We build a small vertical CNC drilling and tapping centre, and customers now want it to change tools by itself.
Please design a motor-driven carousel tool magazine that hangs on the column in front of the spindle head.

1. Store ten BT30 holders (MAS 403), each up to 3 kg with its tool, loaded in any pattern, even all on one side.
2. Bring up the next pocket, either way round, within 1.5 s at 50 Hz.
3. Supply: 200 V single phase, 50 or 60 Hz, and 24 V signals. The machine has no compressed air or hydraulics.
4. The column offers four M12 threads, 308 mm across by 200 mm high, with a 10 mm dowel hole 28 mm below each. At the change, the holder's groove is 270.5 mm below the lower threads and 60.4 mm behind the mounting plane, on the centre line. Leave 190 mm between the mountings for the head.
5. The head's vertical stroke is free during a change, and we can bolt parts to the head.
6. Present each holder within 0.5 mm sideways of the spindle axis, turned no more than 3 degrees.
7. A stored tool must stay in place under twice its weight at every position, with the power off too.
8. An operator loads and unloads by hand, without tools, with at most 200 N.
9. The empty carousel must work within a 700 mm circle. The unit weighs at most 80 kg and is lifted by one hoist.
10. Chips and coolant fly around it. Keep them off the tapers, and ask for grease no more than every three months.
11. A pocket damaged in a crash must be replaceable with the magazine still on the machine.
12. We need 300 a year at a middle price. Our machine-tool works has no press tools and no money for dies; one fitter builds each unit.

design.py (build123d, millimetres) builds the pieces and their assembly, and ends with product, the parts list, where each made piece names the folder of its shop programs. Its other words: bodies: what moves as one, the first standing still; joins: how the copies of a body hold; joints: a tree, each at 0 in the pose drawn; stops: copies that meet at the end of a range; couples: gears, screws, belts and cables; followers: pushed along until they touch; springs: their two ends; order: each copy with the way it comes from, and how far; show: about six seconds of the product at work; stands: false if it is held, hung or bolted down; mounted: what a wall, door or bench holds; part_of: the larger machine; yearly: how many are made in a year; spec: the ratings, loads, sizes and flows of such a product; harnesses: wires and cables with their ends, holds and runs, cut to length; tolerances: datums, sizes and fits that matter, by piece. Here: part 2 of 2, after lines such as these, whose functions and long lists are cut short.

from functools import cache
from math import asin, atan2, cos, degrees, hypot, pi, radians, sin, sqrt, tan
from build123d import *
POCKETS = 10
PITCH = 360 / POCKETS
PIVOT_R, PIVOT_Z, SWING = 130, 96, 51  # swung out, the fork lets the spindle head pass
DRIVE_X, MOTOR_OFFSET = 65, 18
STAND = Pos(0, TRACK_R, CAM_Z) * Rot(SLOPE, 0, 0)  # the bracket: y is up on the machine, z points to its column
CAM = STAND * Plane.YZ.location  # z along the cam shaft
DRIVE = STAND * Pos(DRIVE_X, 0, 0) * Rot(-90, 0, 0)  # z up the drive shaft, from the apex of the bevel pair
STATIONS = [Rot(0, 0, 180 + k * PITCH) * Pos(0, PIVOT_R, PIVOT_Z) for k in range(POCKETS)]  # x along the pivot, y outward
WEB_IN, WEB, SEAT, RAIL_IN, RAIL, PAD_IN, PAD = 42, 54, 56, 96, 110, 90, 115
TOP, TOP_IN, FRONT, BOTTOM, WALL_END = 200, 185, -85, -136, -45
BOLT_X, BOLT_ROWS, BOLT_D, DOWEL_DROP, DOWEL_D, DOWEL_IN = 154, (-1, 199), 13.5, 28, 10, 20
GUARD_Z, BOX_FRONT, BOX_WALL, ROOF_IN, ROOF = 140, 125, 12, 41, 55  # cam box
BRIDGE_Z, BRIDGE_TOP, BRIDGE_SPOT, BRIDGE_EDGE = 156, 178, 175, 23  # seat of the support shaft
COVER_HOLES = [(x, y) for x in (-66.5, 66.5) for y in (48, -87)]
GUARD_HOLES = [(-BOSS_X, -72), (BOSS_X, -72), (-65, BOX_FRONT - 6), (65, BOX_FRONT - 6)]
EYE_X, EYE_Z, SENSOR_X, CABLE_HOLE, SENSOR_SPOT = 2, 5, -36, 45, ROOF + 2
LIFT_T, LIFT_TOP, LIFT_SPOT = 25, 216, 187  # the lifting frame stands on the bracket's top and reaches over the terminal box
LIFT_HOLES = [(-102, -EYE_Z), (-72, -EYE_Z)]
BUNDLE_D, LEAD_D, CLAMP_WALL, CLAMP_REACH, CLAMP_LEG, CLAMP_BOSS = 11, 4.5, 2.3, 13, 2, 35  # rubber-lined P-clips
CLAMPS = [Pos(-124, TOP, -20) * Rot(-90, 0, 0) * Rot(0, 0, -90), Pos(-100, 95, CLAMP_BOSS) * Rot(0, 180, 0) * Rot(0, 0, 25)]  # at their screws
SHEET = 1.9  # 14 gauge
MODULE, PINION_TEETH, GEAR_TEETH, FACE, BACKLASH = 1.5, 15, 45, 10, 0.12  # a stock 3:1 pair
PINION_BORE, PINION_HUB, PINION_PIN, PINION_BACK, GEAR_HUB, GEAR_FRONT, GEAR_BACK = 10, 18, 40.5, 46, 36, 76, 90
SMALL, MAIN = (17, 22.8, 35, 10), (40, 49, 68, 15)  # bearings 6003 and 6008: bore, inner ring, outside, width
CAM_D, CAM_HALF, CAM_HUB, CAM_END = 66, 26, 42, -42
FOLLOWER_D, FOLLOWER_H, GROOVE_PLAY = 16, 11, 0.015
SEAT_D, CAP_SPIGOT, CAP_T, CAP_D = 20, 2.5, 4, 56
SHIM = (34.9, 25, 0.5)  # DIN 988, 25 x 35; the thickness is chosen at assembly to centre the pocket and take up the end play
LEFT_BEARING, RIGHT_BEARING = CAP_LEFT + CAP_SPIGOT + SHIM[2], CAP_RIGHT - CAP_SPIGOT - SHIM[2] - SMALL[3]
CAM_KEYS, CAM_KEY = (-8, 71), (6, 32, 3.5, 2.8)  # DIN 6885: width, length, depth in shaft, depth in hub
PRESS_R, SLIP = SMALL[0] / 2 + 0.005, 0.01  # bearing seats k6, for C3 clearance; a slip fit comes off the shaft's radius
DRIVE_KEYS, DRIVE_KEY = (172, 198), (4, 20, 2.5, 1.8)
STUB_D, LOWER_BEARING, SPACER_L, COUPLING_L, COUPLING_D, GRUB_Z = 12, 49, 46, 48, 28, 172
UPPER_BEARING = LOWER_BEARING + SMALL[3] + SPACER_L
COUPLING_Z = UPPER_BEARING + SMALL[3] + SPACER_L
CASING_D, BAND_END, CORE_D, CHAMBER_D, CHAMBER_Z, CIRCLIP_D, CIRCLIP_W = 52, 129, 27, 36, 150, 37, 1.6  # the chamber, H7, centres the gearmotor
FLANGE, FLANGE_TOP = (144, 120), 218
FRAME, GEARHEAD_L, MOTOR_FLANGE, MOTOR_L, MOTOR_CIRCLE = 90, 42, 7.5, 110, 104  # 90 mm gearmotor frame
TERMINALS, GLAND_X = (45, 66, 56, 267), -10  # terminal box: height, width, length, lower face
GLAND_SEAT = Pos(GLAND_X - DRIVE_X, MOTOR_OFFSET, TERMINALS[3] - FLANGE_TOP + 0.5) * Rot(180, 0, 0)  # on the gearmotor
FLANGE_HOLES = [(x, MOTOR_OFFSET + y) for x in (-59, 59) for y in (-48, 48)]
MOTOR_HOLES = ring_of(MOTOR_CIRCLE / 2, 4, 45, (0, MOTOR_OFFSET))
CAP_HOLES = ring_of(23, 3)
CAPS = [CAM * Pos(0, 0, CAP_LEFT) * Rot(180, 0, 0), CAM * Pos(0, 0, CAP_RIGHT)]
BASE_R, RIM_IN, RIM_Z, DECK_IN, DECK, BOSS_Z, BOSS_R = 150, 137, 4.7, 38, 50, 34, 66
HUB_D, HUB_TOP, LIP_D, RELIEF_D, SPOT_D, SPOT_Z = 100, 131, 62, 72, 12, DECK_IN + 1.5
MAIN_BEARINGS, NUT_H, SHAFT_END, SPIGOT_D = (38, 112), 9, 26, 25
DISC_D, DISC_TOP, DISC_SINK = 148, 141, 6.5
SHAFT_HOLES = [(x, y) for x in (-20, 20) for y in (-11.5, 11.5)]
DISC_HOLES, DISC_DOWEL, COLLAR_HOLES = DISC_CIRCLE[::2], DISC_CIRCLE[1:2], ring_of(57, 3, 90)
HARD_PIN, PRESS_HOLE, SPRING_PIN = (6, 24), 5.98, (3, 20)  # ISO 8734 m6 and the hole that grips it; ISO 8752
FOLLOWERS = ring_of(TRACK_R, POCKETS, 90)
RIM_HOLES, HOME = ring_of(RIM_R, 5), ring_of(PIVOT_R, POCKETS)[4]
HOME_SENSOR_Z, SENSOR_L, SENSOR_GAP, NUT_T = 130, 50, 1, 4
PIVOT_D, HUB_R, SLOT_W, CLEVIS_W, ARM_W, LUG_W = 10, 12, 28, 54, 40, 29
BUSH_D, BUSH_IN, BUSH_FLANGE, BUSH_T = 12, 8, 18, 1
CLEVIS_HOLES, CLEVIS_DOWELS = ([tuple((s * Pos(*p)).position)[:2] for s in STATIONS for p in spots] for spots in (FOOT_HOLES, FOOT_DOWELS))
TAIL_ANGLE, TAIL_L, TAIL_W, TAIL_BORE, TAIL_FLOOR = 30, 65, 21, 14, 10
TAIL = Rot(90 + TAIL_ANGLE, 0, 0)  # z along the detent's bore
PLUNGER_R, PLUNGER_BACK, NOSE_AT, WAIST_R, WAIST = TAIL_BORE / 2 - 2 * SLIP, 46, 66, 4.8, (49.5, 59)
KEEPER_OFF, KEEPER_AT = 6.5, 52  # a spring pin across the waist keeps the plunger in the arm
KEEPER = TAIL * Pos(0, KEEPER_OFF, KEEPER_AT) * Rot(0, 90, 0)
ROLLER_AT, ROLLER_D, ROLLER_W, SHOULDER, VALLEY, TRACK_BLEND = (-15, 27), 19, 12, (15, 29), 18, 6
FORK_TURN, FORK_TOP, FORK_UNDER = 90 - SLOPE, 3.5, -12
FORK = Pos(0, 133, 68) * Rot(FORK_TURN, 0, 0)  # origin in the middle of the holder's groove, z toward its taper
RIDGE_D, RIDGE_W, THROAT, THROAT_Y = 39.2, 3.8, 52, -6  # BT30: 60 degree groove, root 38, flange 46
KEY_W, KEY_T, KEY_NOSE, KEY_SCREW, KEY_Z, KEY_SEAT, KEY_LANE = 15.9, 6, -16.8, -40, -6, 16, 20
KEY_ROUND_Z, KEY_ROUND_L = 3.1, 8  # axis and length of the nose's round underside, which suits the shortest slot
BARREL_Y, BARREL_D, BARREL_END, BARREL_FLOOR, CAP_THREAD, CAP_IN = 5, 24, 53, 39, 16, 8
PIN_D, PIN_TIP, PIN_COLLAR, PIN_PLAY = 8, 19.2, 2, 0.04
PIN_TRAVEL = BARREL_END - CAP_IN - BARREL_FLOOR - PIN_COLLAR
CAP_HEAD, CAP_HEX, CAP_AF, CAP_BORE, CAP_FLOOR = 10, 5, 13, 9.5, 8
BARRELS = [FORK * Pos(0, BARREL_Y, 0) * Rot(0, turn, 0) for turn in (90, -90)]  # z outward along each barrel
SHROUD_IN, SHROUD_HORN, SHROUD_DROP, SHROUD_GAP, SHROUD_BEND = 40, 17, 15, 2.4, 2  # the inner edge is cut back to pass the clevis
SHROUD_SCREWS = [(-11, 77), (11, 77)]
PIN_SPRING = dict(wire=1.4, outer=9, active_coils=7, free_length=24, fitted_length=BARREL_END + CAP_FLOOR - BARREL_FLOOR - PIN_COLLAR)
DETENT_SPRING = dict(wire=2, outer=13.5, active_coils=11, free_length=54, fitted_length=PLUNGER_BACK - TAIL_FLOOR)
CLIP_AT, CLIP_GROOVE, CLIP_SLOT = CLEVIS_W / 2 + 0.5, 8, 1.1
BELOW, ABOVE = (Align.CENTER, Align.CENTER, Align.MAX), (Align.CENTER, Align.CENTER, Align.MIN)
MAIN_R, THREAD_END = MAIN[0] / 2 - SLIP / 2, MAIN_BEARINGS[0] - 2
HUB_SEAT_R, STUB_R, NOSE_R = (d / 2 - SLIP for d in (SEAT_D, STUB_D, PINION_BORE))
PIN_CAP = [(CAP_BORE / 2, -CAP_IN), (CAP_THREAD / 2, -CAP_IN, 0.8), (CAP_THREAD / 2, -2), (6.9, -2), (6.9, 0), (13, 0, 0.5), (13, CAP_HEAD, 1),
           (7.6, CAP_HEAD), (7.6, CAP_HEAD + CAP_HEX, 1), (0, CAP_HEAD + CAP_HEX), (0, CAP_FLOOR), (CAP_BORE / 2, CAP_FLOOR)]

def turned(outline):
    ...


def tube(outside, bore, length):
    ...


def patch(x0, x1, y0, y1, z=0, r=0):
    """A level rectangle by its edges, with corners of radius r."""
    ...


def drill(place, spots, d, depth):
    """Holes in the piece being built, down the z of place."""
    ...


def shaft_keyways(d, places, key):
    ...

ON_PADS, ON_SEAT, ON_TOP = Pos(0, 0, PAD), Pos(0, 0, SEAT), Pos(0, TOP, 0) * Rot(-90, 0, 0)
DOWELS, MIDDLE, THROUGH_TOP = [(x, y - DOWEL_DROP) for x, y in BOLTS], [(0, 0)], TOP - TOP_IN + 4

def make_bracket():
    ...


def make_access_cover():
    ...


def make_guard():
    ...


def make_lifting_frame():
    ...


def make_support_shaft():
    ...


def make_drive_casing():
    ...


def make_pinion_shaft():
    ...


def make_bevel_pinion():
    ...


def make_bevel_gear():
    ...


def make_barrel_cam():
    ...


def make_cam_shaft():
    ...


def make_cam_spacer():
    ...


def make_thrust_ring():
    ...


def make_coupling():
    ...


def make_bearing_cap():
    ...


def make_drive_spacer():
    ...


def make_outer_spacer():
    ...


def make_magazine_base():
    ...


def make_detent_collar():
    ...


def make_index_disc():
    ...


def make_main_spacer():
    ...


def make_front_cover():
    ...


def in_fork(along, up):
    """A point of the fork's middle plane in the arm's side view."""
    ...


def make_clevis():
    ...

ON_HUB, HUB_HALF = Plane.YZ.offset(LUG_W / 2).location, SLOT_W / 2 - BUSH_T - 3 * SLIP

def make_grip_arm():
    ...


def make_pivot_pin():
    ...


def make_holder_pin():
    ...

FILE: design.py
PLUNGER = [(0, PLUNGER_BACK), (PLUNGER_R - 0.4, PLUNGER_BACK), (PLUNGER_R, PLUNGER_BACK + 0.8), (PLUNGER_R, WAIST[0]), (WAIST_R, WAIST[0]),
           (WAIST_R, WAIST[1]), (PLUNGER_R, WAIST[1]), (PLUNGER_R, NOSE_AT), (0, NOSE_AT)]


def make_detent_plunger():
    with BuildPart() as plunger:
        add(turned(PLUNGER))
        with Locations((0, 0, NOSE_AT)):
            Sphere(PLUNGER_R)
    return plunger.part


def make_pin_cap():
    with BuildPart() as cap:
        add(turned(PIN_CAP))
        with BuildSketch(Plane.XY.offset(CAP_HEAD)):
            Circle(CAP_AF)
            RegularPolygon(CAP_AF / 2, 6, major_radius=False, mode=Mode.SUBTRACT)
        extrude(amount=CAP_HEX, mode=Mode.SUBTRACT)
    return cap.part


def key_outline():
    with BuildSketch() as outline:
        add(patch(-KEY_W / 2, KEY_W / 2, KEY_SCREW, KEY_NOSE))
        with Locations((0, KEY_SCREW)):
            Circle(KEY_W / 2)
            Circle(5.5 / 2, mode=Mode.SUBTRACT)
    return outline.sketch.face()


def make_orientation_key():
    with BuildPart() as key:
        extrude(key_outline(), KEY_T)
        with BuildSketch(Plane.XZ.offset(-KEY_NOSE)):
            Rectangle(2 * KEY_W, 3 * KEY_T)
            with Locations((0, KEY_ROUND_Z - KEY_Z)):
                Circle(KEY_W / 2, mode=Mode.SUBTRACT)
        extrude(amount=KEY_ROUND_L, mode=Mode.SUBTRACT)
    return key.part


def shroud_half_width(y):
    return (PIVOT_R + y) * tan(radians(PITCH / 2)) - SHROUD_GAP / 2


SETBACK = SHROUD_BEND * tan(radians(FORK_TURN / 2))
KNEE_ALONG = (-HUB_R - in_fork(0, -SHROUD_DROP)[1]) / sin(radians(FORK_TURN))  # where the shroud's two faces meet
BEND_Y, BEND_ALONG = in_fork(KNEE_ALONG, -SHROUD_DROP)[0] - SETBACK, KNEE_ALONG + SETBACK


def shroud_floor():
    with BuildSketch() as floor:
        half = [(CLEVIS_W / 2 + 2, SHROUD_IN), (CLEVIS_W / 2 + 8, SHROUD_HORN), (shroud_half_width(SHROUD_HORN), SHROUD_HORN),
                (shroud_half_width(BEND_Y), BEND_Y)]
        Polygon(*half, *[(-x, y) for x, y in half[::-1]])
        with Locations(*SHROUD_SCREWS):
            Circle(5.5 / 2, mode=Mode.SUBTRACT)
    return floor.sketch.face()


def shroud_wall():
    edge = -12
    half = [(shroud_half_width(BEND_Y), BEND_ALONG), (shroud_half_width(in_fork(edge, -SHROUD_DROP)[0]), edge), (50, edge), (49, BARREL_Y + 2),
            (30, BARREL_Y + 2), (26, 0)]
    with BuildSketch() as wall:
        Polygon(*half, *[(-x, y) for x, y in half[::-1]])
        Circle(26, mode=Mode.SUBTRACT)  # clears the holder's flange and nut
    return wall.sketch.face()


def make_shroud():
    width = shroud_half_width(BEND_Y)
    with BuildPart() as shroud:
        extrude(Pos(0, 0, -HUB_R) * shroud_floor(), SHEET, dir=(0, 0, -1))
        extrude(FORK * Pos(0, 0, -SHROUD_DROP) * shroud_wall(), SHEET, dir=-Plane(FORK).z_dir)
        with BuildSketch(Plane.XZ.offset(-BEND_Y)):
            with Locations((0, -HUB_R - SHEET / 2)):
                Rectangle(2 * width, SHEET)
        revolve(axis=Axis((0, BEND_Y, SHROUD_BEND - HUB_R), (1, 0, 0)), revolution_arc=FORK_TURN)
    return shroud.part


def spring(size):
    return tube(size["outer"], size["outer"] - 2 * size["wire"], size["fitted_length"])


def make_pin_spring():
    return spring(PIN_SPRING)


def make_detent_spring():
    return spring(DETENT_SPRING)


# ---- Bought parts
def hexagon(across, height, bore=0):
    with BuildPart() as nut:
        with BuildSketch():
            RegularPolygon(across / 2, 6, major_radius=False)
            if bore:
                Circle(bore / 2, mode=Mode.SUBTRACT)
        extrude(amount=height)
    return nut.part


def screw(d, length, key, head):
    """head: its outline from the shank outward and back to the axis; key: its socket."""
    with BuildPart() as body:
        add(turned([(0, -length), (d / 2, -length, 0.6), (d / 2, 0), *head]))
        add(Pos(0, 0, head[-1][1] - 0.45 * d) * hexagon(key, d), mode=Mode.SUBTRACT)
    return body.part


def cap_screw(d, length):
    head, key = {6: (5, 5), 8: (6.5, 6)}[d]
    return screw(d, length, key, [(head, 0), (head, d, 0.5), (0, d)])


def button_screw():
    return screw(5, 12, 3, [(4.75, 0), (4.75, 0.4), (4.1, 1.4), (1.9, 2.75), (0, 2.75)])


def hex_bolt():
    return hexagon(13, 5.3) + turned([(0, -90), (4, -90, 0.6), (4, 0), (0, 0)])


def dowel(d, length):
    return turned([(0, 0), (d / 2, 0, d / 10), (d / 2, length, d / 10), (0, length)])


def bearing(size):
    bore, inner, outside, width = size
    corner = outside / 90
    return (turned([(bore / 2, 0, corner), (inner / 2, 0), (inner / 2, width), (bore / 2, width, corner)]),
            turned([(inner / 2 + 0.25, 0), (outside / 2, 0, corner), (outside / 2, width, corner), (inner / 2 + 0.25, width)]))


def parallel_key(key):
    with BuildPart() as body:
        with BuildSketch():
            SlotOverall(key[1], key[0])
        extrude(amount=key[0])
        chamfer(body.edges().filter_by(Plane.XY), key[0] / 20)
    return body.part


def open_ring(outside, bore, thickness, gap):
    with BuildPart() as ring:
        add(tube(outside, bore, thickness))
        Box(gap, outside, 3 * thickness, align=(Align.CENTER, Align.MAX, Align.CENTER), mode=Mode.SUBTRACT)
    return ring.part


def make_spring_pin():
    d, length = SPRING_PIN
    return Pos(0, 0, -length / 2) * Rot(0, 0, 180) * open_ring(d, 0.6 * d, length, 0.4)


def make_pivot_bush():
    return turned([(PIVOT_D / 2, -BUSH_IN), (BUSH_D / 2, -BUSH_IN, 0.4), (BUSH_D / 2, 0), (BUSH_FLANGE / 2, 0), (BUSH_FLANGE / 2, BUSH_T),
                   (PIVOT_D / 2, BUSH_T, 0.4)])


def make_bore_circlip():
    outer, lug, width, hole, gap = CIRCLIP_D / 2, 5.4, 3.4, 2.5, 6.8  # DIN 472 35 x 1.5
    reach, across = outer - lug + hole, gap / 2 + hole
    turn = asin(across / reach)
    with BuildPart() as ring:
        with BuildSketch() as flat:
            Circle(outer + width)
            with Locations((0, -0.2 * width)):
                Circle(outer - 0.8 * width, mode=Mode.SUBTRACT)
            with Locations(Rot(0, 0, degrees(turn)) * Pos(-gap / 4, -outer)):
                Rectangle(2 * hole + gap / 2, 2 * lug)
            mirror(about=Plane.YZ)
            Circle(outer, mode=Mode.INTERSECT)
            Rectangle(gap, 2 * outer, align=(Align.CENTER, Align.MAX), mode=Mode.SUBTRACT)
            fillet(flat.vertices(), 0.2 * width)
            with Locations(*[(side * across, -reach * cos(turn)) for side in (-1, 1)]):
                Circle(hole / 2, mode=Mode.SUBTRACT)
        extrude(amount=1.5)
    return ring.part


def make_follower_stud():
    return turned([(0, -16), (3, -16, 0.5), (3, 0), (5.5, 0), (5.5, 0.6), (4, 0.6), (4, FOLLOWER_H + 0.6), (0, FOLLOWER_H + 0.6)])


def make_lock_nut():
    with BuildPart() as nut:
        add(turned([(20, 0), (29, 0), (29, NUT_H - 3), (24, NUT_H), (20, NUT_H)]))
        with PolarLocations(29, 4):
            Box(5, 6, 3 * NUT_H, mode=Mode.SUBTRACT)
    return nut.part


def make_eye_bolt():
    with BuildPart() as bolt:
        add(turned([(0, -17), (5, -17, 0.9), (5, 0), (12.5, 0), (12.5, 3.6), (2.8, 8), (0, 8)]))
        with Locations(Location((0, 0, 22.5), (90, 0, 0))):
            Torus(17.5, 5)
    return bolt.part


def make_gearmotor():
    high, wide, long, low = TERMINALS
    neck, end = GEARHEAD_L + MOTOR_FLANGE, GEARHEAD_L + MOTOR_L
    with BuildPart() as motor:
        for z0, z1 in ((0, GEARHEAD_L - 0.4), (GEARHEAD_L, neck)):
            extrude(patch(-FRAME / 2, FRAME / 2, MOTOR_OFFSET - FRAME / 2, MOTOR_OFFSET + FRAME / 2, z0, 7), z1 - z0)
        r = FRAME / 2 - 0.2
        add(Pos(0, MOTOR_OFFSET) * turned([(0, 1), (r, 1), (r, end - 11), (r - 0.6, end - 10.5), (r, end - 10), (r, end, 2), (24, end),
                                           (24, end - 0.6), (0, end - 0.6)]))
        for x0, x1, grow in ((-high - 10, -30, -4), (-high - 17, -high - 9, -1), (-high - FRAME / 2, -high - 16, 0)):
            extrude(patch(x0, x1, MOTOR_OFFSET - wide / 2 - grow, MOTOR_OFFSET + wide / 2 + grow, low - FLANGE_TOP + 0.5 - grow / 4, 3),
                    long + grow / 2)
        Cylinder(CHAMBER_D / 2 - SLIP, 4, align=BELOW)
        drill(Pos(0, 0, neck), MOTOR_HOLES, 6.6, neck)
        drill(Pos(0, 0, 10), [(0, 0)], STUB_D + 0.1, 15)
        drill(Pos(0, 0, 10), [(0, 0)], 16.1, 5.1)
        drill(GLAND_SEAT, [(0, 0)], 12, 8)
    return motor.part


def make_motor_shaft():
    with BuildPart() as shaft:
        add(Pos(0, 0, FLANGE_TOP) * turned([(0, -32), (STUB_R, -32, 0.5), (STUB_R, 5), (8, 5), (8, 10), (0, 10)]))
        shaft_keyways(STUB_D, DRIVE_KEYS[1:], DRIVE_KEY)
    return shaft.part


def p_clip(d):
    """Its screw at the origin, the cable along y."""
    with BuildPart() as clip:
        with BuildSketch(Plane.XZ):
            with Locations((-CLAMP_REACH, d / 2 + CLAMP_WALL)):
                Circle(d / 2 + CLAMP_WALL)
            add(patch(-CLAMP_REACH, 6, 0, CLAMP_LEG))
            with Locations((-CLAMP_REACH, d / 2 + CLAMP_WALL)):
                Circle(d / 2, mode=Mode.SUBTRACT)
        extrude(amount=6, both=True)
        drill(Pos(0, 0, CLAMP_LEG), [(0, 0)], 5.3, CLAMP_LEG)
    return clip.part


def make_gland():
    return hexagon(15, 3.5, 6.6) + turned([(3.3, -8), (6, -8), (6, 4.5), (8.4, 4.5), (8.4, 11), (6, 15), (3.3, 15)])


if __name__ == "__main__":
    on = lambda place, spots, z=0: [place * Pos(x, y, z) for x, y in spots]
    flip, along_x = Rot(180, 0, 0), Rot(0, 90, 0)
    keyed = DRIVE * Rot(0, 0, -90)  # the drive shaft, its keys toward the column
    stop_sensor = STAND * Pos(SENSOR_X, CAM_HUB / 2 + SENSOR_GAP, 0) * Rot(-90, 0, 0)
    guard_under = GUARD_Z - SHEET
    sensor_nuts = [STAND * Pos(SENSOR_X, SENSOR_SPOT, 0) * Rot(-90, 0, 0), Pos(*HOME, guard_under - NUT_T), Pos(*HOME, GUARD_Z)]
    gland = STAND * Pos(GLAND_X, TERMINALS[3] + 0.5, -MOTOR_OFFSET) * Rot(90, 0, 0)
    m5, m6_short, m6, m6_long, m8 = button_screw(), cap_screw(6, 16), cap_screw(6, 25), cap_screw(6, 60), cap_screw(8, 30)
    small_inner, small_outer = bearing(SMALL)
    main_inner, main_outer = bearing(MAIN)
    small_seats = [CAM * Pos(0, 0, z) for z in (LEFT_BEARING, RIGHT_BEARING)] + [DRIVE * Pos(0, 0, z) for z in (LOWER_BEARING, UPPER_BEARING)]
    rollers = [s * Pos(0, *ROLLER_AT) * along_x for s in STATIONS]
    hard_pin, spring_pin = dowel(*HARD_PIN), make_spring_pin()
    barrels = [s * b for s in STATIONS for b in BARRELS]
    copies = lambda piece, places: [place * piece for place in places]
    assembly = Compound(children=[
        STAND * make_bracket(),  # Bracket-1
        *copies(dowel(DOWEL_D, 30), on(STAND, DOWELS, PAD - DOWEL_IN)),  # Dowel
        STAND * Pos(0, TOP, EYE_Z) * make_lifting_frame(),  # Lifting frame-1
        *copies(m8, [p * flip for p in on(STAND * ON_TOP, LIFT_HOLES, LIFT_SPOT - TOP)]),  # Frame screw
        STAND * Pos(0, LIFT_TOP) * ON_TOP * Pos(EYE_X, -EYE_Z) * make_eye_bolt(),  # Eye bolt-1
        STAND * Pos(0, 0, SEAT) * make_access_cover(),  # Access cover-1
        *copies(m6_short, on(STAND, COVER_HOLES, SEAT + SHEET)),  # Cover screw
        Pos(0, 0, guard_under) * make_guard(),  # Guard-1
        *copies(m5, [p * flip for p in on(Pos(), GUARD_HOLES, guard_under)]),  # Guard screw
        make_support_shaft(),  # Support shaft-1
        *copies(m8, on(Pos(), SHAFT_HOLES, BRIDGE_SPOT)),  # Shaft screw
        CAM * make_cam_shaft(),  # Cam shaft-1
        CAM * make_barrel_cam(),  # Barrel cam-1
        CAM * Pos(0, 0, CAM_HALF) * make_cam_spacer(),  # Cam spacer-1
        CAM * make_bevel_gear(),  # Bevel gear-1
        CAM * make_thrust_ring(),  # Thrust ring-1
        *copies(parallel_key(CAM_KEY), [CAM * Pos(SEAT_D / 2 - CAM_KEY[2], 0, z) * along_x for z in CAM_KEYS]),  # Cam key
        *copies(small_inner, small_seats),  # Bearing inner ring
        *copies(small_outer, small_seats),  # Bearing outer ring
        *copies(tube(*SHIM), [cap * Pos(0, 0, -CAP_SPIGOT - SHIM[2]) for cap in CAPS]),  # Shim ring
        *copies(make_bearing_cap(), CAPS),  # Bearing cap
        *copies(m5, [p for cap in CAPS for p in on(cap, CAP_HOLES, CAP_T)]),  # Cap screw
        DRIVE * make_drive_casing(),  # Drive casing-1
        *copies(m8, on(DRIVE, FLANGE_HOLES, FLANGE_TOP)),  # Casing screw
        DRIVE * Pos(0, 0, LOWER_BEARING - 1.5) * make_bore_circlip(),  # Bore circlip-1
        keyed * make_pinion_shaft(),  # Pinion shaft-1
        keyed * make_bevel_pinion(),  # Bevel pinion-1
        keyed * Pos(0, 0, PINION_PIN) * along_x * spring_pin,  # Pinion pin-1
        *copies(make_drive_spacer(), [DRIVE * Pos(0, 0, z + SMALL[3]) for z in (LOWER_BEARING, UPPER_BEARING)]),  # Drive spacer
        DRIVE * Pos(0, 0, LOWER_BEARING + SMALL[3]) * make_outer_spacer(),  # Outer spacer-1
        keyed * Pos(0, 0, COUPLING_Z) * make_coupling(),  # Coupling-1
        keyed * Pos(-STUB_R - 8, 0, GRUB_Z) * Rot(0, -90, 0) * screw(6, 8, 3, [(0, 0)]),  # Set screw-1
        *copies(parallel_key(DRIVE_KEY), [keyed * Pos(STUB_D / 2 - DRIVE_KEY[2], 0, z) * along_x for z in DRIVE_KEYS]),  # Drive key
        DRIVE * Pos(0, 0, FLANGE_TOP) * make_gearmotor(),  # Gearmotor-1
        keyed * make_motor_shaft(),  # Gearmotor shaft-1
        *copies(m6_long, on(DRIVE, MOTOR_HOLES, FLANGE_TOP + GEARHEAD_L + MOTOR_FLANGE)),  # Motor screw
        gland * make_gland(),  # Gland-1
        STAND * CLAMPS[0] * p_clip(BUNDLE_D),  # Bundle clip-1
        STAND * CLAMPS[1] * p_clip(LEAD_D),  # Lead clip-1
        *copies(m5, [STAND * clip * Pos(0, 0, CLAMP_LEG) for clip in CLAMPS]),  # Clip screw
        *copies(dowel(12, SENSOR_L), [stop_sensor, Pos(*HOME, HOME_SENSOR_Z)]),  # Sensor
        *copies(hexagon(17, NUT_T, 12), sensor_nuts),  # Sensor nut
        make_magazine_base(),  # Magazine base-1
        *copies(main_inner, [Pos(0, 0, z) for z in MAIN_BEARINGS]),  # Main bearing inner ring
        *copies(main_outer, [Pos(0, 0, z) for z in MAIN_BEARINGS]),  # Main bearing outer ring
        Pos(0, 0, MAIN_BEARINGS[0] + MAIN[3]) * make_main_spacer(),  # Main spacer-1
        Pos(0, 0, MAIN_BEARINGS[0] - NUT_H) * make_lock_nut(),  # Lock nut-1
        make_detent_collar(),  # Detent collar-1
        *copies(m6, [p * flip for p in on(Pos(), COLLAR_HOLES, BOSS_Z)]),  # Collar screw
        make_index_disc(),  # Index disc-1
        *copies(m6_short, on(Pos(), DISC_HOLES, DISC_TOP - DISC_SINK)),  # Disc screw
        Pos(*DISC_DOWEL[0], DISC_TOP - HARD_PIN[1]) * hard_pin,  # Disc dowel-1
        *copies(make_follower_stud(), on(Pos(), FOLLOWERS, DISC_TOP)),  # Follower stud
        *copies(tube(FOLLOWER_D, 8.1, FOLLOWER_H), on(Pos(), FOLLOWERS, DISC_TOP + 0.6)),  # Follower roller
        *copies(hexagon(10, 5.2, 6), on(Pos(), FOLLOWERS, HUB_TOP - 5.2)),  # Follower nut
        Pos(*HOME, HOME_SENSOR_Z - SENSOR_GAP - 5.3) * hex_bolt(),  # Home target-1
        Pos(*HOME, DECK) * hexagon(13, 6.8, 8),  # Target nut-1
        Pos(0, 0, RIM_Z - SHEET) * make_front_cover(),  # Front cover-1
        *copies(m5, [p * flip for p in on(Pos(), RIM_HOLES, RIM_Z - SHEET)]),  # Front screw
        *copies(make_clevis(), STATIONS),  # Clevis
        *copies(m6, [p * flip for p in on(Pos(), CLEVIS_HOLES, SPOT_Z)]),  # Clevis screw
        *copies(hard_pin, on(Pos(), CLEVIS_DOWELS, DECK_IN)),  # Clevis dowel
        *copies(make_pivot_pin(), [s * along_x for s in STATIONS]),  # Pivot pin
        *copies(open_ring(16, CLIP_GROOVE, 1, 6.5), [s * along_x * Pos(0, 0, z) for s in STATIONS for z in (CLIP_AT, -CLIP_AT - 1)]),  # Pivot clip
        *copies(make_grip_arm(), STATIONS),  # Grip arm
        *copies(make_pivot_bush(), [s * Rot(0, turn, 0) * Pos(0, 0, HUB_HALF) for s in STATIONS for turn in (90, -90)]),  # Pivot bush
        *copies(hard_pin, [r * Pos(0, 0, -HARD_PIN[1] / 2) for r in rollers]),  # Roller pin
        *copies(tube(10, HARD_PIN[0], ROLLER_W), [r * Pos(0, 0, -ROLLER_W / 2) for r in rollers]),  # Arm roller core
        *copies(tube(ROLLER_D, 10.1, ROLLER_W - 1), [r * Pos(0, 0, 0.5 - ROLLER_W / 2) for r in rollers]),  # Arm roller
        *copies(make_detent_plunger(), [s * TAIL for s in STATIONS]),  # Detent plunger
        *copies(spring_pin, [s * KEEPER for s in STATIONS]),  # Keeper pin
        *copies(make_detent_spring(), [s * TAIL * Pos(0, 0, TAIL_FLOOR) for s in STATIONS]),  # Detent spring
        *copies(make_holder_pin(), barrels),  # Holder pin
        *copies(make_pin_spring(), [b * Pos(0, 0, BARREL_FLOOR + PIN_COLLAR) for b in barrels]),  # Pin spring
        *copies(make_pin_cap(), [b * Pos(0, 0, BARREL_END) for b in barrels]),  # Pin cap
        *copies(make_orientation_key(), [s * FORK * Pos(0, 0, KEY_Z) for s in STATIONS]),  # Orientation key
        *copies(m5, [s * FORK * Pos(0, KEY_SCREW, KEY_Z + KEY_T) for s in STATIONS]),  # Key screw
        *copies(make_shroud(), STATIONS),  # Shroud
        *copies(m5, [p * flip for s in STATIONS for p in on(s, SHROUD_SCREWS, -HUB_R - SHEET)]),  # Shroud screw
    ])


def made(material, finish, **more):
    return {"material": material, "finish": finish, **more}


def bought(name, finish="blackened steel", **more):
    return {"bought": name, "finish": finish, **more}


def thread(male, d, pitch, z0, z1, place=Pos()):
    return {"male": male, "d": d, "pitch": pitch, "from": point(place, 0, 0, z0), "to": point(place, 0, 0, z1)}


def point(place, *at):
    return [round(v, 3) for v in (place * Pos(*at)).position]


def way(place, *towards):
    return [round(b - a, 5) for a, b in zip(place.position, (place * Pos(*towards)).position)]


def each(name, first, last=None):
    return [f"{name}-{k}" for k in range(first, (last or first) + 1)]


def put(copies, towards=None, travel=0):
    return {"put": copies if isinstance(copies, list) else [copies], **({"from": towards, "travel": travel} if towards else {})}


BLACK, BRIGHT, NITRIDED, OLIVE, ZINC = "#26282c paint", "bright steel", "grey steel", "#55522f paint", "zinc steel"
ALLOY, FREE_CUTTING, DARK = "alloy steel 42CrMo4", "free-cutting steel 11SMnPb30", "blackened steel"
MADE = {
    "Bracket": made("cast iron", BLACK, threads=[thread(False, 12, 1, SENSOR_SPOT, ROOF_IN, Pos(SENSOR_X, -TOP) * ON_TOP)]),
    "Access cover": made("steel DC01", OLIVE),
    "Guard": made("steel DC01", OLIVE),
    "Lifting frame": made("mild steel S235", BLACK),
    "Support shaft": made("steel C45", BRIGHT, threads=[thread(True, MAIN[0], 1.5, SHAFT_END, THREAD_END)]),
    "Cam shaft": made("steel C45", BRIGHT),
    "Barrel cam": made(ALLOY, NITRIDED),
    "Cam spacer": made("mild steel S235", BRIGHT),
    "Thrust ring": made("steel C45", BRIGHT),
    "Bearing cap": made(FREE_CUTTING, DARK),
    "Drive casing": made("cast iron", "#5b5248 cast iron"),
    "Pinion shaft": made("steel C45", BRIGHT),
    "Drive spacer": made("mild steel S235", BRIGHT),
    "Outer spacer": made("mild steel S235", BRIGHT),
    "Coupling": made("steel C45", DARK),
    "Magazine base": made("aluminium A356", BLACK, threads=[thread(False, 8, 1.25, DECK, DECK_IN, Pos(*HOME))]),
    "Main spacer": made("mild steel S235", BRIGHT),
    "Detent collar": made("case-hardening steel 16MnCr5", "ground steel"),
    "Index disc": made("steel C45", DARK),
    "Front cover": made("steel DC01", BLACK),
    "Clevis": made("ductile iron", BLACK),
    "Pivot pin": made("steel C45", "ground steel"),
    "Grip arm": made(ALLOY, "#3a3d40 paint",
                     threads=[thread(False, CAP_THREAD, 1.5, BARREL_END, BARREL_END - CAP_IN - 2.5, b) for b in BARRELS]),
    "Detent plunger": made("bearing steel 100Cr6", "ground steel"),
    "Detent spring": made("spring steel", DARK),
    "Holder pin": made("bearing steel 100Cr6", "ground steel"),
    "Pin spring": made("spring steel", DARK),
    "Pin cap": made(FREE_CUTTING, ZINC, threads=[thread(True, CAP_THREAD, 1.5, -CAP_IN, -2)]),
    "Orientation key": made("steel C45", BRIGHT),
    "Shroud": made("steel DC01", "#2b2934 paint"),
}
MOTOR = "reversible induction gearmotor 200 V 40 W, 90 frame, 9:1, 144 rpm, 1.9 N m, friction brake, terminal box"
FOLLOWER, ROLLER, BRASS = "cam follower CF6 sealed, 16 x 11, M6", "needle track roller NATV6 sealed, 6 x 19 x 12", "brass, nickel plated"
BOUGHT = {
    **{f"{name} screw": bought("ISO7380 M5x12", ZINC) for name in ("Guard", "Cap", "Front", "Key", "Shroud", "Clip")},
    **{f"{name} screw": bought("ISO4762 M6x16") for name in ("Cover", "Disc")},
    **{f"{name} screw": bought("ISO4762 M6x25") for name in ("Collar", "Clevis")},
    **{f"{name} screw": bought("ISO4762 M8x30") for name in ("Shaft", "Casing", "Frame")},
    **{f"Bearing {ring} ring": bought("sealed ball bearing 6003-2RS C3, 17 x 35 x 10", BRIGHT, material="bearing steel 100Cr6", grams=grams)
       for ring, grams in (("inner", 18), ("outer", 21))},
    **{f"Main bearing {ring} ring": bought("sealed ball bearing 6008-2RS, 40 x 68 x 15", BRIGHT, material="bearing steel 100Cr6", grams=grams)
       for ring, grams in (("inner", 91), ("outer", 99))},
    **{name: bought(f"P-clip {d} mm, band 12 wide, rubber-lined steel, M5", ZINC, material="zinc steel with rubber lining", grams=6)
       for name, d in (("Bundle clip", BUNDLE_D), ("Lead clip", LEAD_D))},
    **{name: bought("hardened dowel pin 6 m6 x 24, steel, ISO 8734", BRIGHT, material="hardened steel, 60 HRC", grams=5.3)
       for name in ("Roller pin", "Clevis dowel", "Disc dowel")},
    **{name: bought("slotted spring pin ISO 8752 3 x 20, heavy duty, 6.32 kN", material="spring steel", grams=0.66, flexible=True)
       for name in ("Keeper pin", "Pinion pin")},
    "Bevel gear": bought("stock straight bevel gear 3:1, module 1.5, 45 teeth, hardened, bore 20 H7, keyway 6", material="steel C45", grams=210),
    "Bevel pinion": bought("stock straight bevel pinion 3:1, module 1.5, 15 teeth, hardened, bore 10 H7, cross hole 3", material="steel C45", grams=32),
    "Pivot bush": bought("flanged composite bush 10 x 12 x 9, flange 18", "tin-plated steel",
                         material="mild steel strip with sintered bronze and PTFE lining", grams=3.39),
    "Motor screw": bought("ISO4762 M6x60", ZINC),
    "Set screw": bought("ISO4026 M6x8"),
    "Home target": bought("ISO4017 M8x90", ZINC),
    "Target nut": bought("ISO4032 M8", ZINC),
    "Follower nut": bought("ISO4032 M6"),
    "Dowel": bought("ISO2338 10x30", BRIGHT),
    "Pivot clip": bought("DIN6799 8"),
    "Cam key": bought("parallel key DIN6885 A 6 x 6 x 32, steel C45", BRIGHT, material="steel C45", grams=8.7),
    "Drive key": bought("parallel key DIN6885 A 4 x 4 x 20, steel C45", BRIGHT, material="steel C45", grams=2.4),
    "Shim ring": bought("shim ring 25 x 35 x 0.5, steel, DIN 988", BRIGHT, material="steel strip, cold rolled", grams=1.85),
    "Bore circlip": bought("bore circlip DIN 472 35 x 1.5, groove 37 x 1.6", material="spring steel", grams=3.3, flexible=True),
    "Lock nut": bought("prevailing-torque bearing nut M40 x 1.5, to the sizes of KM8", material="steel", grams=85, threads=[thread(False, 40, 1.5, 0, NUT_H)]),
    "Eye bolt": bought("eye bolt DIN580 M10, 230 kg, steel C15E, black", material="forged steel C15E", grams=93,
                       threads=[thread(True, 10, 1.5, -17, 0)]),
    "Gearmotor": bought(MOTOR, "#56657a paint", material="aluminium", grams=3900, threads=[thread(False, 12, 1.5, -8, 0, GLAND_SEAT)]),
    "Gearmotor shaft": bought(MOTOR, BRIGHT, material="steel", grams=35),
    "Gland": bought("cable gland M12 x 1.5, short, cable 3.5 to 7 mm", "black plastic", material="PA6", grams=4,
                    threads=[thread(True, 12, 1.5, -8, 0)]),
    "Sensor": bought("inductive sensor M12 x 1, flush, 2 mm, PNP 24 V, with cable", "nickel", material=BRASS, grams=28,
                     threads=[thread(True, 12, 1, 0, SENSOR_L)]),
    "Sensor nut": bought("sensor nut M12 x 1, 17 across flats", "nickel", material=BRASS, grams=4.6, threads=[thread(False, 12, 1, 0, NUT_T)]),
    "Follower stud": bought(FOLLOWER, BRIGHT, material="bearing steel", grams=8, threads=[thread(True, 6, 1, -16, -8)]),
    "Follower roller": bought(FOLLOWER, BRIGHT, material="bearing steel", grams=11),
    "Arm roller core": bought(ROLLER, BRIGHT, material="bearing steel", grams=5),
    "Arm roller": bought(ROLLER, BRIGHT, material="bearing steel", grams=17),
}

X, NX, Z, NZ = [1, 0, 0], [-1, 0, 0], [0, 0, 1], [0, 0, -1]
UP, DOWN, BACK, FORE = (way(STAND, *v) for v in ((0, 1, 0), (0, -1, 0), (0, 0, 1), (0, 0, -1)))
bodies = {"frame": ["Bracket-1"],
          "drive": ["Pinion shaft-1", "Bevel pinion-1", "Pinion pin-1", "Coupling-1", "Set screw-1", "Gearmotor shaft-1", *each("Drive key", 1, 2),
                    *each("Drive spacer", 1, 2), *each("Bearing inner ring", 3, 4)],
          "cam": ["Cam shaft-1", "Barrel cam-1", "Cam spacer-1", "Bevel gear-1", "Thrust ring-1", *each("Cam key", 1, 2),
                  *each("Bearing inner ring", 1, 2)],
          "carousel": ["Magazine base-1", "Detent collar-1", "Index disc-1", "Disc dowel-1", "Front cover-1", "Home target-1", "Target nut-1",
                       *each("Main bearing outer ring", 1, 2), *each("Collar screw", 1, 3), *each("Disc screw", 1, 5), *each("Front screw", 1, 5),
                       *[c for name in ("Follower stud", "Follower nut", "Clevis", "Pivot pin") for c in each(name, 1, POCKETS)],
                       *[c for name in ("Clevis screw", "Clevis dowel", "Pivot clip") for c in each(name, 1, 2 * POCKETS)]]}
joints = [{"name": "motor", "type": "hinge", "on": "frame", "moves": "drive", "at": point(DRIVE, 0, 0, COUPLING_Z), "axis": DOWN},
          {"name": "cam", "type": "hinge", "on": "frame", "moves": "cam", "at": point(CAM, 0, 0, 0), "axis": X},
          {"name": "index", "type": "hinge", "on": "frame", "moves": "carousel", "at": [0, 0, PIVOT_Z], "axis": NZ}]
# Dowels (m6) and bearing seats (k6, N7) have their standard fits, and bear on shoulders
# The pin caps, the set screw and all screws on the carousel also have thread lock
joins = [*[[dowel_pin, "Bracket-1", "press"] for dowel_pin in each("Dowel", 1, 4)],
         *[[f"Bearing inner ring-{k}", "Cam shaft-1" if k < 3 else "Pinion shaft-1", "press"] for k in range(1, 5)],
         *[[f"Main bearing outer ring-{k}", "Magazine base-1", "press"] for k in (1, 2)], ["Disc dowel-1", "Magazine base-1", "press"],
         ["Pinion pin-1", "Pinion shaft-1", "press"], ["Pinion pin-1", "Bevel pinion-1", "press"]]
followers = [{"joint": "index", "between": [roller, "Barrel cam-1"], "pushed": True} for roller in each("Follower roller", 1, POCKETS)]
stops, springs, arm_steps = [], [], []
for k, station in enumerate(STATIONS, 1):
    arm, grip, pair = f"arm {k}", f"Grip arm-{k}", (2 * k - 1, 2 * k)
    across, tail, taper = way(station, 1, 0, 0), way(station * TAIL, 0, 0, 1), way(station * FORK, 0, 0, 1)
    plunger, keeper = f"Detent plunger-{k}", f"Keeper pin-{k}"
    bodies |= {arm: [grip, keeper, *[f"{name}-{k}" for name in ("Roller pin", "Arm roller core", "Detent spring", "Orientation key", "Key screw", "Shroud")],
                     *[c for name in ("Pivot bush", "Pin spring", "Pin cap", "Shroud screw") for c in each(name, *pair)]],
               f"plunger {k}": [plunger], f"roller {k}": [f"Arm roller-{k}"], f"follower {k}": [f"Follower roller-{k}"]}
    joints += [{"name": f"swing {k}", "type": "hinge", "on": "carousel", "moves": arm, "at": point(station, 0, 0, 0), "axis": way(station, -1, 0, 0),
                "range": [0, SWING], "holds_by": [plunger, "Detent collar-1"]},
               {"name": f"detent {k}", "type": "slide", "on": arm, "moves": f"plunger {k}", "at": point(station * TAIL, 0, 0, NOSE_AT), "axis": tail,
                "range": [KEEPER_AT + SPRING_PIN[0] / 2 - WAIST[1], KEEPER_AT - SPRING_PIN[0] / 2 - WAIST[0]]},
               {"name": f"roller {k}", "type": "hinge", "on": arm, "moves": f"roller {k}", "at": point(station, 0, *ROLLER_AT), "axis": across},
               {"name": f"follower {k}", "type": "hinge", "on": "carousel", "moves": f"follower {k}",
                "at": [*FOLLOWERS[k - 1], DISC_TOP + FOLLOWER_H / 2], "axis": Z}]
    joins += [[f"Roller pin-{k}", grip, "press"], [keeper, grip, "press"]]
    stops += [{"joint": f"swing {k}", "at": at, "between": [grip, f"Clevis-{k}"]} for at in (0, SWING)]
    followers += [{"joint": f"detent {k}", "between": [plunger, "Detent collar-1"], "toward": 1}]
    springs += [{"copy": f"Detent spring-{k}", "from": [arm, point(station * TAIL, 0, 0, TAIL_FLOOR)],
                 "to": [f"plunger {k}", point(station * TAIL, 0, 0, PLUNGER_BACK)]}]
    steps = [put(grip)]
    for n, barrel in zip(pair, BARRELS):
        place, out = station * barrel, way(station * barrel, 0, 0, 1)
        bodies[f"pin {n}"] = [f"Holder pin-{n}"]
        joints += [{"name": f"pin {n}", "type": "slide", "on": arm, "moves": f"pin {n}", "at": point(place, 0, 0, BARREL_FLOOR), "axis": out,
                    "range": [0, PIN_TRAVEL]}]
        joins += [[f"Pivot bush-{n}", grip, "press"], [f"Clevis dowel-{n}", f"Clevis-{k}", "press"]]
        stops += [{"joint": f"pin {n}", "at": at, "between": [f"Holder pin-{n}", other]} for at, other in ((0, grip), (PIN_TRAVEL, f"Pin cap-{n}"))]
        springs += [{"copy": f"Pin spring-{n}", "from": [arm, point(place, 0, 0, BARREL_END + CAP_FLOOR)],
                     "to": [f"pin {n}", point(place, 0, 0, BARREL_FLOOR + PIN_COLLAR)]}]
        steps += [put(f"{name}-{n}", out, 40) for name in ("Pivot bush", "Holder pin", "Pin spring", "Pin cap")]
    steps += [put(f"Orientation key-{k}", taper, 15), put(f"Key screw-{k}", taper, 20), put([f"Arm roller core-{k}", f"Arm roller-{k}"], taper, 25),
              put(f"Roller pin-{k}", across, 30), put(f"Detent spring-{k}", tail, 60), put(plunger, tail, 25), put(keeper, across, 25),
              put(f"Clevis-{k}", NZ, 50), put(f"Pivot pin-{k}", across, 65), put(each("Pivot clip", *pair), way(station, 0, 1, 0), 15)]
    # An arm is changed with its clevis: screws and dowels are reached from the front, behind the cover
    arm_steps += [{"group": arm, "steps": steps}, put(f"@{arm}", way(station, 0, 1, 0), 100), put(each("Clevis screw", *pair), NZ, 30),
                  put(each("Clevis dowel", *pair), NZ, 30)]

order = [put("Bracket-1"), put(each("Dowel", 1, 4), BACK, 25),
         put("Bevel gear-1", NZ, 80), {"put": ["Cam spacer-1"], "path": [[-6, 0, 0], [0, 0, -80]]}, put("Barrel cam-1", NZ, 80),
         {"group": "cam shaft", "steps": [put("Cam shaft-1"), put(each("Cam key", 1, 2), UP, 10)]},
         put("@cam shaft", NX, 200), put("Thrust ring-1", X, 20),
         put(["Bearing inner ring-1", "Bearing outer ring-1"], NX, 20), put(["Bearing inner ring-2", "Bearing outer ring-2"], X, 20),
         put("Shim ring-1", NX, 10), put("Shim ring-2", X, 10),
         put("Bearing cap-1", NX, 10), put(each("Cap screw", 1, 3), NX, 15), put("Bearing cap-2", X, 10), put(each("Cap screw", 4, 6), X, 15),
         put("Support shaft-1", NZ, 40), put(each("Shaft screw", 1, 4), Z, 70),
         {"group": "drive", "steps": [
             put("Drive casing-1"), put(["Bearing inner ring-4", "Bearing outer ring-4"], DOWN, 80),
             put(["Drive spacer-1", "Outer spacer-1"], DOWN, 70), put(["Bearing inner ring-3", "Bearing outer ring-3"], DOWN, 20),
             put("Bore circlip-1", DOWN, 10),
             {"group": "pinion", "steps": [put("Pinion shaft-1"), put("Bevel pinion-1", DOWN, 25), put("Pinion pin-1", BACK, 25),
                                           put("Drive key-1", BACK, 10)]},
             put("@pinion", DOWN, 150), put("Drive spacer-2", UP, 110), put("Coupling-1", UP, 60), put("Set screw-1", FORE, 25)]},
         put("@drive", UP, 190), put(each("Casing screw", 1, 4), UP, 35),
         {"group": "motor", "steps": [put(["Gearmotor-1", "Gearmotor shaft-1"]), put("Drive key-2", BACK, 10), put("Gland-1", DOWN, 10)]},
         put("@motor", UP, 40), put(each("Motor screw", 1, 4), UP, 65),
         put("Sensor-1", UP, 60), put("Sensor nut-1", UP, 30),
         put("Bundle clip-1", UP, 15), put("Clip screw-1", UP, 15), put("Lead clip-1", FORE, 15), put("Clip screw-2", FORE, 15),
         put("Lifting frame-1", UP, 20), put(each("Frame screw", 1, 2), DOWN, 35), put("Eye bolt-1", UP, 20),
         {"group": "guard", "steps": [put("Guard-1"), put("Sensor-2", Z, 15), put("Sensor nut-2", NZ, 10), put("Sensor nut-3", Z, 45)]},
         put("@guard", NZ, 130), put(each("Guard screw", 1, 4), NZ, 15),
         {"group": "carousel", "steps": [
             put("Magazine base-1"), put(["Main bearing inner ring-1", "Main bearing outer ring-1"], Z, 100), put("Main spacer-1", Z, 85),
             put(["Main bearing inner ring-2", "Main bearing outer ring-2"], Z, 25),
             put("Detent collar-1", Z, 90), put(each("Collar screw", 1, 3), NZ, 30),
             {"group": "disc", "steps": [
                 put("Index disc-1"), *[put([f"Follower stud-{k}", f"Follower roller-{k}"], Z, 20) for k in range(1, POCKETS + 1)],
                 put(each("Follower nut", 1, POCKETS), NZ, 10)]},
             put("@disc", Z, 15), put(each("Disc screw", 1, 5), Z, 25), put("Disc dowel-1", Z, 30), *arm_steps,
             {"group": "target", "steps": [put("Home target-1"), put("Target nut-1", NZ, 30)]}, put("@target", Z, 25)]},
         put("@carousel", NZ, 170), put("Lock nut-1", NZ, 15), put("Front cover-1", NZ, 10), put(each("Front screw", 1, 5), NZ, 15),
         *[put(shroud, NZ, 20) for shroud in each("Shroud", 1, POCKETS)], put(each("Shroud screw", 1, 2 * POCKETS), NZ, 15),
         put("Access cover-1", BACK, 20), put(each("Cover screw", 1, 4), BACK, 20)]

on_stand = lambda *at: point(STAND, *at)
lead = lambda copy, at, out: {"on": copy, "by": "lead", "at": at, "out": out}
tail = lambda at, out: {"by": "open", "at": on_stand(*at), "out": way(STAND, *out), "fitted_in_place": True}
clamp = lambda copy, place, d: {"by": copy, "at": point(STAND * place, -CLAMP_REACH, 0, d / 2 + CLAMP_WALL), "along": way(STAND * place, 0, 1, 0)}

sensor_cores = lambda signal, pin: [["+24V", "1", "1", "brown", 0.02], ["0V", "3", "2", "blue", 0.02], [signal, "4", pin, "black", 0.01]]
# The cables go on to the machine's cabinet, where capacitor, reversing brake pack, fuse and 24 V supply are; their plugs are left off
harness = {"name": "Magazine",
           "ends": {"motor": lead("Gearmotor-1", on_stand(GLAND_X, TERMINALS[3] + 8.5, -MOTOR_OFFSET), DOWN),
                    "stop": lead("Sensor-1", on_stand(SENSOR_X, CAM_HUB / 2 + SENSOR_GAP + SENSOR_L, 0), UP),
                    "home": lead("Sensor-2", [*HOME, HOME_SENSOR_Z + SENSOR_L], Z),
                    "strip": {"by": "strip", "at": on_stand(-185, 175, -50), "along": way(STAND, -0.6, -0.8, 0)},
                    "power": tail((-205, 140, -50), (0.4, 0.9, 0)), "earth": tail((-249, 113, -75), (0.75, 0.65, 0)),
                    "signals": tail((-188, 155, -25), (0.4, 0.9, 0))},
           # Gland and clips grip; the sensor cables rise through the top plate, and all pass in front of the lifting frame
           "holds": {"gland": {"by": "Gland-1", "at": on_stand(GLAND_X, TERMINALS[3] - 7, -MOTOR_OFFSET), "along": DOWN},
                     "riser": {"at": on_stand(SENSOR_X, 170, 0), "along": UP},
                     "branch": {"at": on_stand(-70, TOP + 22, -30), "along": NX},
                     "clip": clamp("Bundle clip-1", CLAMPS[0], BUNDLE_D), "lead": clamp("Lead clip-1", CLAMPS[1], LEAD_D)},
           "runs": [["motor", 15.5, "gland", 82, "branch"], ["stop", 98, "riser"], ["home", 95, "lead", 110, "riser"],
                    ["riser", 90, on_stand(SENSOR_X - 2, TOP + 10, -5), "branch"],
                    {"via": ["branch", 59, "clip"], "cover": "white ties"}, ["clip", 77, "strip"], ["clip", 95, "signals"], ["strip", 42, "power"],
                    ["strip", 100, "earth"]],
           "cables": [{"kind": "4x0.75 cable", "d": 6.4, "from": "motor", "to": "strip",
                       "cores": [["COM", "1", "1", "black", 0.5], ["CW", "2", "2", "brown", 0.5], ["CCW", "3", "3", "grey", 0.5],
                                 ["PE", "4", "4", "green-yellow"]]},
                      {"kind": "3x0.25 cable", "d": 4.3, "from": "stop", "to": "signals", "cores": sensor_cores("STOP", "3")},
                      {"kind": "3x0.25 cable", "d": 4.3, "from": "home", "to": "signals", "cores": sensor_cores("HOME", "4")}],
           "wires": [["COM", "strip.1", "power.1", "0.75 mm2 black", 0.5], ["CW", "strip.2", "power.2", "0.75 mm2 brown", 0.5],
                     ["CCW", "strip.3", "power.3", "0.75 mm2 grey", 0.5], ["PE", "strip.4", "earth.1", "0.75 mm2 green-yellow"]]}

product = {"name": "Ten-pocket turret tool magazine", "yearly": 300, "part_of": "vertical CNC drilling and tapping centre", "stands": False,
           "mounted": ["Bracket-1"],
           "pieces": {**{name: {"folder": name.lower().replace(" ", "_"), **piece} for name, piece in MADE.items()}, **BOUGHT},
           "bodies": bodies, "joins": joins, "joints": joints, "stops": stops, "followers": followers, "springs": springs, "order": order,
           "harnesses": [harness],
           # The disc is screwed down, each fork is set to its follower with a gauge holder; then the dowel holes are reamed through both pieces
           "tolerances": {"together": [["Magazine base", "Index disc"], ["Magazine base", "Clevis"]]},
           "couples": [{"follows": "cam", "drive": "motor", "ratio": PINION_TEETH / GEAR_TEETH, "between": ["Bevel gear-1", "Bevel pinion-1"]}],
           "spec": {"volts": 200, "watts": 40, "size": [569, 717, 447], "grams": 73000,
                    "mates": [["Grip arm-1", "BT30 flange groove"], ["Bracket-1", "holes 308 x 200"], ["Support shaft-1", "shaft seat 6008"],
                              ["Magazine base-1", "housing seat 6008"], ["Drive casing-1", "housing seat 6003"], ["Coupling-1", "keyed hub 12"],
                              ["Barrel cam-1", "keyed hub 20"], ["Guard-1", "sensor bracket M12"]],
                    # A fork carries 3 kg; the work is that of five such tools on one side. Three motor turns move one pocket: 9, 18 and 9 degrees
                    "work": [{"drive": "motor", "by": "motor", "out": "index", "travel": PITCH / 4, "newtons": 23000, "rated": 1900}],
                    "loads": [{"joint": "motor", "newton_metres": 1.9},
                              {"on": "Grip arm-1", "newtons": 30, "way": DOWN, "at": point(STATIONS[0] * FORK * Rot(0, 0, 45), 0, -RIDGE_D / 2, 0)}]},
           "show": [{"move": {"swing 1": SWING}, "seconds": 1}, {"move": {"swing 1": 0}, "seconds": 1},
                    {"move": {"motor": 2160}, "seconds": 3, "steady": True},
                    {"move": {"swing 3": SWING}, "seconds": 1}]}
